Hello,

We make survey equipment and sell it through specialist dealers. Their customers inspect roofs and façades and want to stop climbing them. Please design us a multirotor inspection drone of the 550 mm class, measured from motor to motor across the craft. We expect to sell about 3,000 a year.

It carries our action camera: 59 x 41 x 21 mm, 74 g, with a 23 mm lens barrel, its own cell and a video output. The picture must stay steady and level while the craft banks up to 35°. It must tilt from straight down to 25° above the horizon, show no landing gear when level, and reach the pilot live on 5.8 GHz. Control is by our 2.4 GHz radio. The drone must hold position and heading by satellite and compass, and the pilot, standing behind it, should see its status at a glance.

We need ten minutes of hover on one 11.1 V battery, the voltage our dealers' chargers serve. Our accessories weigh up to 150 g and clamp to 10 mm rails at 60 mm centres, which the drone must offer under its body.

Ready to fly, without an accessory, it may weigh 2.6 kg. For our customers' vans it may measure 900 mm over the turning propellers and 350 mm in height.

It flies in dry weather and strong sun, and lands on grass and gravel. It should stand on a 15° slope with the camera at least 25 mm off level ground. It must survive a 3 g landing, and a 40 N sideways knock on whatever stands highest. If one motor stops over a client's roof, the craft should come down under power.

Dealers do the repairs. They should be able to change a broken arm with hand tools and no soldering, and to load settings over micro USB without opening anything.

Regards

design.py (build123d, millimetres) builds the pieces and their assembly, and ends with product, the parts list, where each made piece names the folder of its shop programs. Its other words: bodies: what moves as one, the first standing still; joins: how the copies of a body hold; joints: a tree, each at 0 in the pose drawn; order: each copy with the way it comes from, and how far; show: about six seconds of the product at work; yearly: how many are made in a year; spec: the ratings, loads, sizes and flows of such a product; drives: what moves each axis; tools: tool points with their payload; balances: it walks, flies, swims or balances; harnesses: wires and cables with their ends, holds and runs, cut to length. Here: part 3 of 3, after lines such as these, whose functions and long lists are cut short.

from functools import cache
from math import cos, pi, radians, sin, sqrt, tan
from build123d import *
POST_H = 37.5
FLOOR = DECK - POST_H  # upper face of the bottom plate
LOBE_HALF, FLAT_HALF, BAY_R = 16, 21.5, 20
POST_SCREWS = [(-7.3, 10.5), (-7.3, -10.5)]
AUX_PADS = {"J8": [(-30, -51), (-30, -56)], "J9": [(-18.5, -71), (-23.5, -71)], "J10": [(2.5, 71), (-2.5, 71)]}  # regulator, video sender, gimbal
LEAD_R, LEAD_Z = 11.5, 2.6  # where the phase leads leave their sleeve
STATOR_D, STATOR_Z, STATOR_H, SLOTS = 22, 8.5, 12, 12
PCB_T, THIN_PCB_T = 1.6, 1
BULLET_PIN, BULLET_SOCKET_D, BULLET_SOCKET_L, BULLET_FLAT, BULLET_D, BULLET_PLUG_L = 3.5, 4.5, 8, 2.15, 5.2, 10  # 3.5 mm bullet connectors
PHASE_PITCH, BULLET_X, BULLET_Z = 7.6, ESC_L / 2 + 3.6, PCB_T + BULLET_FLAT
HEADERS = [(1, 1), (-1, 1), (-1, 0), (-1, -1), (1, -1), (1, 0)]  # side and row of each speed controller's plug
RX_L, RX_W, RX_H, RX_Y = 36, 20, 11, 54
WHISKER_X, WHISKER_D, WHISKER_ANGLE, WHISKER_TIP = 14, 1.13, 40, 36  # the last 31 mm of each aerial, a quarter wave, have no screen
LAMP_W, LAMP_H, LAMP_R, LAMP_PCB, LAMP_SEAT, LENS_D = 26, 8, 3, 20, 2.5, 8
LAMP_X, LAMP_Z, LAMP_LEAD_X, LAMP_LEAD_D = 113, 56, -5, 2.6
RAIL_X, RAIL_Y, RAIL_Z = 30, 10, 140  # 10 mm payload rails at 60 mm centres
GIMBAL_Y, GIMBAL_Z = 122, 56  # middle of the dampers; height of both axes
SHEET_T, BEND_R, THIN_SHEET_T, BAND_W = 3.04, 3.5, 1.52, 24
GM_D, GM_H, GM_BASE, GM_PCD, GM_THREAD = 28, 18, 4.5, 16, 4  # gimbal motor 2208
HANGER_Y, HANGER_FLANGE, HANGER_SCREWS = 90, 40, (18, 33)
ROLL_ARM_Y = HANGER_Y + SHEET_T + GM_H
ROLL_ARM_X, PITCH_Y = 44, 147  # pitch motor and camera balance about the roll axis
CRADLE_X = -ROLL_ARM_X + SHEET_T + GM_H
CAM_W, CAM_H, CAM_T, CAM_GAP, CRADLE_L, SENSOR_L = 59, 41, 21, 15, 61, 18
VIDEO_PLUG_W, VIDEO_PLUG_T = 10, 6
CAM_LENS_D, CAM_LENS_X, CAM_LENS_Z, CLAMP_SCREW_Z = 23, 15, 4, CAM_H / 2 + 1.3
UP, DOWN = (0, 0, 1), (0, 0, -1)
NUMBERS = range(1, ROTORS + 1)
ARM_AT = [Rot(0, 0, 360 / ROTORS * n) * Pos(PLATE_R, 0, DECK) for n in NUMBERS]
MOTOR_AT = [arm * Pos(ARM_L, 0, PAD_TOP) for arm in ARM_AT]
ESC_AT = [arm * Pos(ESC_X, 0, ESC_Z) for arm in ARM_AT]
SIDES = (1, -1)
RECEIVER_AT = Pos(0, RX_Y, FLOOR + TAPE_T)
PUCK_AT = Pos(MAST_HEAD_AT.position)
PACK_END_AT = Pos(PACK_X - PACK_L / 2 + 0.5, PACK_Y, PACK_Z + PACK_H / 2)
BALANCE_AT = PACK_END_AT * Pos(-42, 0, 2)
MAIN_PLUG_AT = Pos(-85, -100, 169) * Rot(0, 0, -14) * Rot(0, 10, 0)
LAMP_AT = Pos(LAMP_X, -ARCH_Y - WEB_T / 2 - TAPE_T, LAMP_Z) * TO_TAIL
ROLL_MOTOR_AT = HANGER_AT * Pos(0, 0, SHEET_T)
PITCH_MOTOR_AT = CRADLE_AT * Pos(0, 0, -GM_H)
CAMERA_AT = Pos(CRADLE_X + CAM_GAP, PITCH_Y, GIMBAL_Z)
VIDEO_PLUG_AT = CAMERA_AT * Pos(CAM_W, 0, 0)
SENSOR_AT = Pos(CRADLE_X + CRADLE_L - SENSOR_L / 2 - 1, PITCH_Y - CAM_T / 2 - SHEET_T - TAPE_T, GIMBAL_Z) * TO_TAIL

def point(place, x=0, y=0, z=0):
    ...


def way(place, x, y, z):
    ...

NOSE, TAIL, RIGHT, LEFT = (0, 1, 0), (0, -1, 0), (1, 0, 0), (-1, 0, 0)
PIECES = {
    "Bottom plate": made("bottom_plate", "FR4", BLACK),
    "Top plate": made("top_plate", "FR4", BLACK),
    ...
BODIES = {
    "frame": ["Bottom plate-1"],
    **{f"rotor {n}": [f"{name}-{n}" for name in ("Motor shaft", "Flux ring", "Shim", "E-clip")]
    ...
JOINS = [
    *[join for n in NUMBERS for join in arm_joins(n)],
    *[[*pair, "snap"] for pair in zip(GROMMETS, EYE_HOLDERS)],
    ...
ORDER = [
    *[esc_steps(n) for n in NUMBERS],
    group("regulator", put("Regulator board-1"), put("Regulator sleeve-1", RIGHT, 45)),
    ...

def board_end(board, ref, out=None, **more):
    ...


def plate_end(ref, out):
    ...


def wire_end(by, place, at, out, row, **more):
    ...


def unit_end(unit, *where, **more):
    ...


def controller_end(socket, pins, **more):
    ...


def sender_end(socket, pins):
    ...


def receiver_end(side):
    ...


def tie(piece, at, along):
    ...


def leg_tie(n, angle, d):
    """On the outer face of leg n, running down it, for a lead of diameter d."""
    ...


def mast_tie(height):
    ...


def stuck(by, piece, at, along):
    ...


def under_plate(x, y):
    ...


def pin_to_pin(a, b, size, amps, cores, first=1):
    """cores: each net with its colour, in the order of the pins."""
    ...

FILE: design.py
def harness(name, after, ends, runs, wires, cables=(), **holds):
    return {"name": name, "after": after, "ends": ends, "holds": holds, "runs": runs, "wires": wires, "cables": list(cables)}


SUPPLY, FUSED, VIDEO = {"VBAT": "red", "GND": "black"}, {ref: {f"FUSED_{ref}>VBAT": "red", "GND": "black"} for ref in AUX_PADS}, {"VIDEO": "yellow", "VIDEO_GND": "black"}
PHASES = {f"PHASE_{p}": "black" for p in "ABC"}
HOVER_AMPS, ROTOR_AMPS = 30, 10  # without an accessory, and with a margin for wind
GIMBAL_AMPS = 1.5  # the controller's rating
LAMP_CORES = [("+5V>+5V_LAMP", "red", 0.4), ("RED", "orange", 0.01), ("GREEN", "yellow", 0.01), ("USB_SENSE", "blue", 0.01),
              ("USB_DM", "white", 0.02), ("USB_DP", "green", 0.02), ("GND", "black", 0.4)]  # the screen goes to GND


def arm_harnesses(n):
    arm, esc, (side, row) = ARM_AT[n - 1], f"ESC board-{n}", HEADERS[n - 1]
    outward, inward = way(arm, 1, 0, 0), way(arm, -1, 0, 0)
    to_pilot = [95, point(arm, -35, 0, -22), [side * 39, row * 22, FLOOR + 12]] if row else [75, point(arm, -45, 0, -24)]
    leads = (1, 2, 3) if n % 2 else (3, 2, 1)  # two leads crossed turn a motor clockwise
    plugs = unit_end(f"Bullet plug-{3 * n - 1}", "solder", ESC_AT[n - 1], (BULLET_X + BULLET_PLUG_L, 0, BULLET_Z), RIGHT, TAIL, pitch=PHASE_PITCH)
    return [
        harness(f"ESC input {n}", "@autopilot",
                {"supply": board_end(esc, "J1", inward, after=esc), "signal": board_end(esc, "J2", inward, after=esc),
                 "plate": plate_end(f"J{n}", outward), "pilot": board_end("Autopilot board-1", f"J{n}", (side, 0, 0), keyed="by the arm's number")},
                [["supply", 32, "post", 31, "plate"], {"via": ["signal", 31, "post", *to_pilot, "pilot"], "cover": "twisted"}],
                pin_to_pin("plate", "supply", "AWG16 silicone", ROTOR_AMPS, SUPPLY)
                + [[f"PWM{n}>PWM", "pilot.1", "signal.1", "AWG26 orange", 0.01], ["GND", "pilot.3", "signal.2", "AWG26 brown", 0.01]],
                post=stuck("tape", f"Arm-{n}", point(arm, POST_SCREWS[0][0], 3.4, -25), outward)),
        harness(f"Motor lead {n}", plugs["on"],
                {"motor": unit_end(f"Stator winding-{n}", "lead", MOTOR_AT[n - 1], (-LEAD_R, 0, LEAD_Z), (-1, 0, 0), (0, -1, 0)), "bullets": plugs},
                [["motor", 81, point(arm, 145, 2.5, 1), point(arm, 139, 5, -5.5), point(arm, 130, 3, -15.5), "bullets"]],
                [[net, f"motor.{lead}", f"bullets.{k}", "AWG18 silicone black", ROTOR_AMPS] for k, (net, lead) in enumerate(zip(PHASES, leads), 1)]),
    ]


def aerial(n, side):
    """The receiver's whiskers end on the front legs, below the copper of the plates and nearly square to each other"""
    hold = leg_tie(n, WHISKER_ANGLE, WHISKER_D)
    tip = Pos(Vector(hold["at"]) + Vector(hold["along"]) * WHISKER_TIP)
    return harness(f"Receiver aerial {n}", "@gimbal",
                   {"receiver": unit_end("Receiver-1", "lead", RECEIVER_AT, (side * WHISKER_X, RX_W / 2, RX_H / 2), NOSE, RIGHT),
                    "tip": wire_end("open", tip, (0, 0, 0), -Vector(hold["along"]), NOSE)},
                   [["receiver", 125, [side * 18, 82, 177], [side * 30, 84, 164], [side * 50, 55, 158], "leg", WHISKER_TIP, "tip"]],
                   [], [{"kind": "coax", "d": WHISKER_D, "from": "receiver", "to": "tip"}], leg=hold)


# Rails
#   VBAT  11.1 V from the pack, about 28.5 A in hover and 31 A with an accessory, to the speed controllers and the fuses.
#         The pack has no protection circuit and the motor branches no fuse, as either would drop the craft: the autopilot reads the voltage and lands it.
#   FUSED 11.1 V behind a 1 A fuse each for regulator and video sender, and a 2 A fuse for the gimbal's 1.5 A.
#   +5V   from the regulator, 0.7 A, to the autopilot; puck, receiver and lamp each take theirs through a switch on it that limits at 0.85 A.
#   +3V3  on the autopilot, the puck and the gimbal controller, each from its own regulator, under 0.2 A.
# Loads and sensors
#   Rotor motor n     speed controller n, 10 A, 15 A at the peak: Motor lead n, into the bullet sockets on J3; supply and throttle by ESC input n.
#   Gimbal motors     gimbal controller, 0.5 A each: Gimbal motor leads, up the hanger's right edge. The controller takes Gimbal supply, and the pilot's command by Tilt lead.
#   Camera sensor     gimbal controller: Head loom, which holds only signals, up the hanger's left edge.
#   Camera            own cell; its video goes by Head loom to the sender, which with its fan takes Sender supply.
#   Puck, lamp, radio autopilot J7, J10 and J8: Puck lead, Lamp lead, Receiver lead. Regulator output also reports the battery's voltage.
#   Service port      micro USB in the lamp, by Lamp lead: firmware, calibration and settings.
# The solder joints on the bottom plate are covered with silicone, which isn't drawn
HARNESSES = [
    *[lead for n in NUMBERS for lead in arm_harnesses(n)],
    *[aerial(n, side) for n, side in enumerate(SIDES, 1)],
    harness("Power lead", "@regulator", {"plate": plate_end("J7", way(ARM_AT[3], 1, 0, 0)), "plug": wire_end("XT60", MAIN_PLUG_AT, (0, 0, 0), RIGHT, UP, mates="Battery lead.plug")},
            [["plate", 42, [-9, -79, 177], [-20, -84, 177], "lobe", 52, [-50, -110, 172], "plug"]], pin_to_pin("plate", "plug", "AWG12 silicone", HOVER_AMPS, SUPPLY),
            lobe=tie("Bottom plate-1", point(ARM_AT[3], -13.5, LOBE_HALF + 5.5, 3.3 - POST_H), way(ARM_AT[3], 1, 0, 0))),  # behind the posts, which take the pull of unplugging
    harness("Battery lead", "Battery strap-1",
            {"pack": unit_end("Battery-1", "lead", PACK_END_AT, (0, -4, -1), LEFT, DOWN), "plug": wire_end("XT60", MAIN_PLUG_AT, (0, 0, 0), LEFT, UP, mates="Power lead.plug")},
            [["pack", 128, [-98, -52, 228], [-118, -70, 200], [-117, -90, 177], "plug"]], pin_to_pin("pack", "plug", "AWG12 silicone", HOVER_AMPS, SUPPLY)),
    harness("Balance lead", "Battery strap-1",
            {"pack": unit_end("Battery-1", "lead", PACK_END_AT, (0, 8, 1), LEFT, NOSE), "plug": unit_end("Balance plug-1", "JST XH 4", BALANCE_AT, (0, 0, 0), RIGHT, NOSE, drawn="Balance plug-1")},
            [["pack", 46, point(PACK_END_AT, -23, 4, 6), "plug"]],
            pin_to_pin("pack", "plug", "AWG24 silicone", 0.1, {"GND": "black", "CELL1": "white", "CELL2": "white", "VBAT": "red"})),
    harness("Regulator input", "@regulator", {"plate": plate_end("J8", RIGHT), "regulator": board_end("Regulator board-1", "J1", LEFT, after="Regulator board-1")},
            [["plate", 22, "regulator"]], pin_to_pin("plate", "regulator", "AWG24 silicone", 0.5, FUSED["J8"])),
    harness("Regulator output", "@regulator",
            {"regulator": board_end("Regulator board-1", "J2", RIGHT, after="Regulator board-1"), "pilot": board_end("Autopilot board-1", "J9")},
            [["regulator", 55, [34, -46, 177], [29, -36, 177], [13, -33, 180], "pilot"]],
            pin_to_pin("regulator", "pilot", "AWG26", 0.7, {"+5V": "red", "GND": "black", "VSENSE": "white"})),
    harness("Receiver lead", "Receiver-1", {"receiver": receiver_end(-1), "pilot": board_end("Autopilot board-1", "J8")},
            [["receiver", 70, [-39, 48, 178], [-30, 39, 177], [-3, 36, 178], "pilot"]],
            pin_to_pin("receiver", "pilot", "AWG28", 0.1, {"PPM": "orange", "+5V>+5V_RADIO": "red", "GND": "brown"})),
    harness("Lamp lead", "@lamp",
            {"lamp": board_end("Lamp board-1", "J1", UP, after="Lamp board-1"), "pilot": board_end("Autopilot board-1", "J10"),
             "jacket": {"by": "strip", "at": point(LAMP_AT, LAMP_LEAD_X, LAMP_W / 2 - 1, LAMP_SEAT + LAMP_LEAD_D / 2 + 0.1), "along": list(UP), "after": "Lamp board-1"}},
            [["lamp", 7.7, "jacket", 29.5, "low", 35, "high", 145, [56, -36, 150], [41, -35, 171], [30, -41, 192], [8, -47, 190], "pilot"]],
            [[net.split(">")[0], f"lamp.{pin}", f"jacket.{pin}", f"AWG30 {colour}", amps] for pin, (net, colour, amps) in enumerate(LAMP_CORES, 1)],
            [{"kind": "7xAWG30 screened cable", "d": LAMP_LEAD_D, "from": "jacket", "to": "pilot",
              "cores": [[net, str(pin), str(pin), colour, amps] for pin, (net, colour, amps) in enumerate(LAMP_CORES, 1)]}],
            low=leg_tie(4, 24, LAMP_LEAD_D), high=leg_tie(4, 37, LAMP_LEAD_D)),
    harness("Puck lead", "@puck", {"puck": board_end("Puck board-1", "J1", RIGHT, after="Puck board-1"), "pilot": board_end("Autopilot board-1", "J7", after="@autopilot")},
            [{"via": ["puck", 55, point(PUCK_AT, 27, 0, 0), point(PUCK_AT, 15, 0, -9), "high", 33, "low", 115, [-28, 81, 222], [-17, 84, 210], [-11, 70, 197], [-8, 38, 187], "pilot"], "cover": "sleeve"}],
            pin_to_pin("puck", "pilot", "AWG30", 0.05, dict.fromkeys(("+5V>+5V_PUCK", "GPS_RX", "GPS_TX", "SCL>COMPASS_SCL", "SDA>COMPASS_SDA", "GND"), "black")),
            high=mast_tie(58), low=mast_tie(26)),
    harness("Sender supply", "@sender", {"plate": plate_end("J9", TAIL), "sender": sender_end(0, 2)},
            [["plate", 60, [-20, -85, 167], [-9, -96, 148], "sender"]], pin_to_pin("plate", "sender", "AWG26", 0.55, FUSED["J9"])),
    harness("Gimbal supply", "@gimbal", {"plate": plate_end("J10", NOSE), "controller": controller_end("power", 2)},
            [["plate", 65, [0, 86, 166], [0, 89, 140], "controller"]], pin_to_pin("plate", "controller", "AWG24", GIMBAL_AMPS, FUSED["J10"])),
    harness("Tilt lead", "@gimbal", {"receiver": receiver_end(1), "controller": controller_end("tilt", 3)},
            [{"via": ["receiver", 70, [40, 48, 179], [38.5, 38.5, 172], [31, 41, 164], "tape", 60, [9, 88, 142], "controller"], "cover": "twisted"}],
            [["TILT", "receiver.1", "controller.1", "AWG28 orange", 0.01], ["GND", "receiver.3", "controller.3", "AWG28 brown", 0.01]], tape=under_plate(14, 66)),
    harness("Gimbal motor leads", "@gimbal mount",
            {"roll_motor": unit_end("Gimbal motor stator-1", "lead", ROLL_MOTOR_AT, (0, GM_D / 2, GM_BASE / 2), (0, 1, 0), (1, 0, 0)), "roll": controller_end("roll", 3),
             "pitch_motor": unit_end("Gimbal motor stator-2", "lead", PITCH_MOTOR_AT * Rot(0, 0, 30), (GM_D / 2, 0, GM_BASE / 2), (1, 0, 0), (0, 0, 1)), "pitch": controller_end("pitch", 3)},
            [["roll_motor", 45, [21, 94, 64], "hanger", 72, [15, 87, 106], [19, 92, 126], [27, 109, 131], "roll"],
             {"via": ["pitch_motor", 35, [-36, 119, 43], "arm", 115, [0, 105, 34], [22, 97, 42], [26, 92, 68], "hanger", 90, [16, 86, 106], [22, 91, 128], [32, 115, 132], "pitch"], "cover": "twisted"}],
            [wire for axis in ("roll", "pitch") for wire in pin_to_pin(f"{axis}_motor", axis, "AWG30 silicone", 0.5, {f"{axis.upper()}_{net}": "black" for net in PHASES})],
            hanger=tie("Hanger-1", (BAND_W / 2 + 1.5, HANGER_Y + SHEET_T / 2, 94), UP),
            arm=tie("Roll arm-1", (-ROLL_ARM_X / 2, ROLL_ARM_Y + SHEET_T / 2, GIMBAL_Z - BAND_W / 2 - 1.1), RIGHT)),
    harness("Head loom", "@gimbal",
            {"controller": controller_end("sensor", 4, after="@gimbal mount"), "sender": sender_end(1, 3),
             "sensor": unit_end("Camera sensor-1", "JST SH 4", SENSOR_AT, (-SENSOR_L / 2, 0, THIN_PCB_T + 1.5), LEFT, NOSE, after="Camera sensor-1"),
             "camera": unit_end("Camera-1", "micro USB", VIDEO_PLUG_AT, (VIDEO_PLUG_T / 2, -VIDEO_PLUG_W / 2, 0), TAIL, UP, drawn="Video plug-1")},
            [["controller", 85, [-29, 112, 130], [-19, 91, 126], [-15, 86, 107], "hanger", 78, [-24, 92, 68], [-41, 100, 64], "arm", 52, [-35, 128, 74], [-26, 125, 64], "cradle", 31, "sensor"],
             {"via": ["cradle", 82, [8, 130, 66], [44, 129, 65], "camera"], "cover": "twisted"},
             {"via": ["hanger", 100, [-11, 82, 112], [-9, 85, 152], "front", 127, "rear", 70, [11, -90, 156], "sender"], "cover": "twisted"}],
            pin_to_pin("controller", "sensor", "AWG30 silicone", 0.02, dict.fromkeys(("+3V3", "GND", "SCL", "SDA"), "black"))
            + pin_to_pin("camera", "sender", "AWG30 silicone", 0.02, VIDEO, first=4),
            hanger=tie("Hanger-1", (-BAND_W / 2 - 1.7, HANGER_Y + SHEET_T / 2, 88), DOWN),
            arm=tie("Roll arm-1", (SHEET_T / 2 - ROLL_ARM_X, ROLL_ARM_Y + 9, GIMBAL_Z + BAND_W / 2 + 1.7), NOSE),
            cradle=tie("Cradle-1", (CRADLE_X + 10, PITCH_Y - CAM_T / 2 - SHEET_T - 1.4, GIMBAL_Z), RIGHT),
            front=under_plate(-8, 66), rear=under_plate(9, -56)),
]


def rotors(turns):
    return {f"rotor {n}": 360 * turns for n in NUMBERS}


product = {
    "name": "Inspection hexacopter 550",
    "yearly": 3000,
    "pieces": PIECES,
    "bodies": BODIES,
    "joins": JOINS,
    "joints": [
        *[{"name": f"rotor {n}", "type": "hinge", "on": "frame", "moves": f"rotor {n}", "at": point(MOTOR_AT[n - 1], z=STATOR_Z), "axis": UP if n % 2 else DOWN} for n in NUMBERS],
        {"name": "roll", "type": "hinge", "on": "frame", "moves": "roll link", "at": point(ROLL_MOTOR_AT, z=GM_H / 2), "axis": NOSE, "range": [-40, 40]},
        {"name": "pitch", "type": "hinge", "on": "roll link", "moves": "pitch link", "at": point(PITCH_MOTOR_AT, z=GM_H / 2), "axis": RIGHT, "range": [-90, 30]},
    ],
    "drives": [
        # 920 rpm/V: 0.0104 N m an ampere, 10 A without end and 15 A at the peak; 10,200 rpm on 11.1 V
        *[{"joint": f"rotor {n}", "by": [f"Stator core-{n}", f"Flux ring-{n}"], "rated": 0.1, "peak": 0.16, "speed": 61200} for n in NUMBERS],
        *[{"joint": joint, "by": [f"Gimbal motor stator-{n}", f"Gimbal motor rotor-{n}"], "rated": 0.04, "peak": 0.05, "speed": 150} for n, joint in ((1, "roll"), (2, "pitch"))],
    ],
    "tools": [{"on": "Camera-1", "at": point(CAMERA_AT, CAM_LENS_X, CAM_T / 2, CAM_LENS_Z), "payload_kg": 0},  # its payload, the camera, is among the pieces
              {"on": "Rail-1", "at": [RAIL_X, 0, RAIL_Z], "payload_kg": 0.15}],  # a small load hung on the rail
    "balances": True,
    "harnesses": HARNESSES,
    "order": ORDER,
    "show": [
        {"light": True, "seconds": 0.5},
        {"move": rotors(3), "seconds": 1, "steady": True},
        {"move": {**rotors(8), "pitch": -90}, "seconds": 1.5, "steady": True},
        {"move": {**rotors(12), "pitch": -30, "roll": 30}, "seconds": 1, "steady": True},
        {"move": {**rotors(16), "pitch": 30, "roll": -30}, "seconds": 1, "steady": True},
        {"move": {**rotors(20), "pitch": 0, "roll": 0}, "seconds": 1, "steady": True},
    ],
    "spec": {
        "grams": 2440,
        "volts": 11.1,
        "run_hours": 0.17,
        "loads": [{"on": "Motor base-6", "newtons": 9, "way": UP},  # full thrust
                  {"on": "Battery-1", "newtons": 72, "way": DOWN},  # a landing at 3 g
                  {"on": "Mast head-1", "newtons": 40, "way": RIGHT}],  # a knock
    },
}
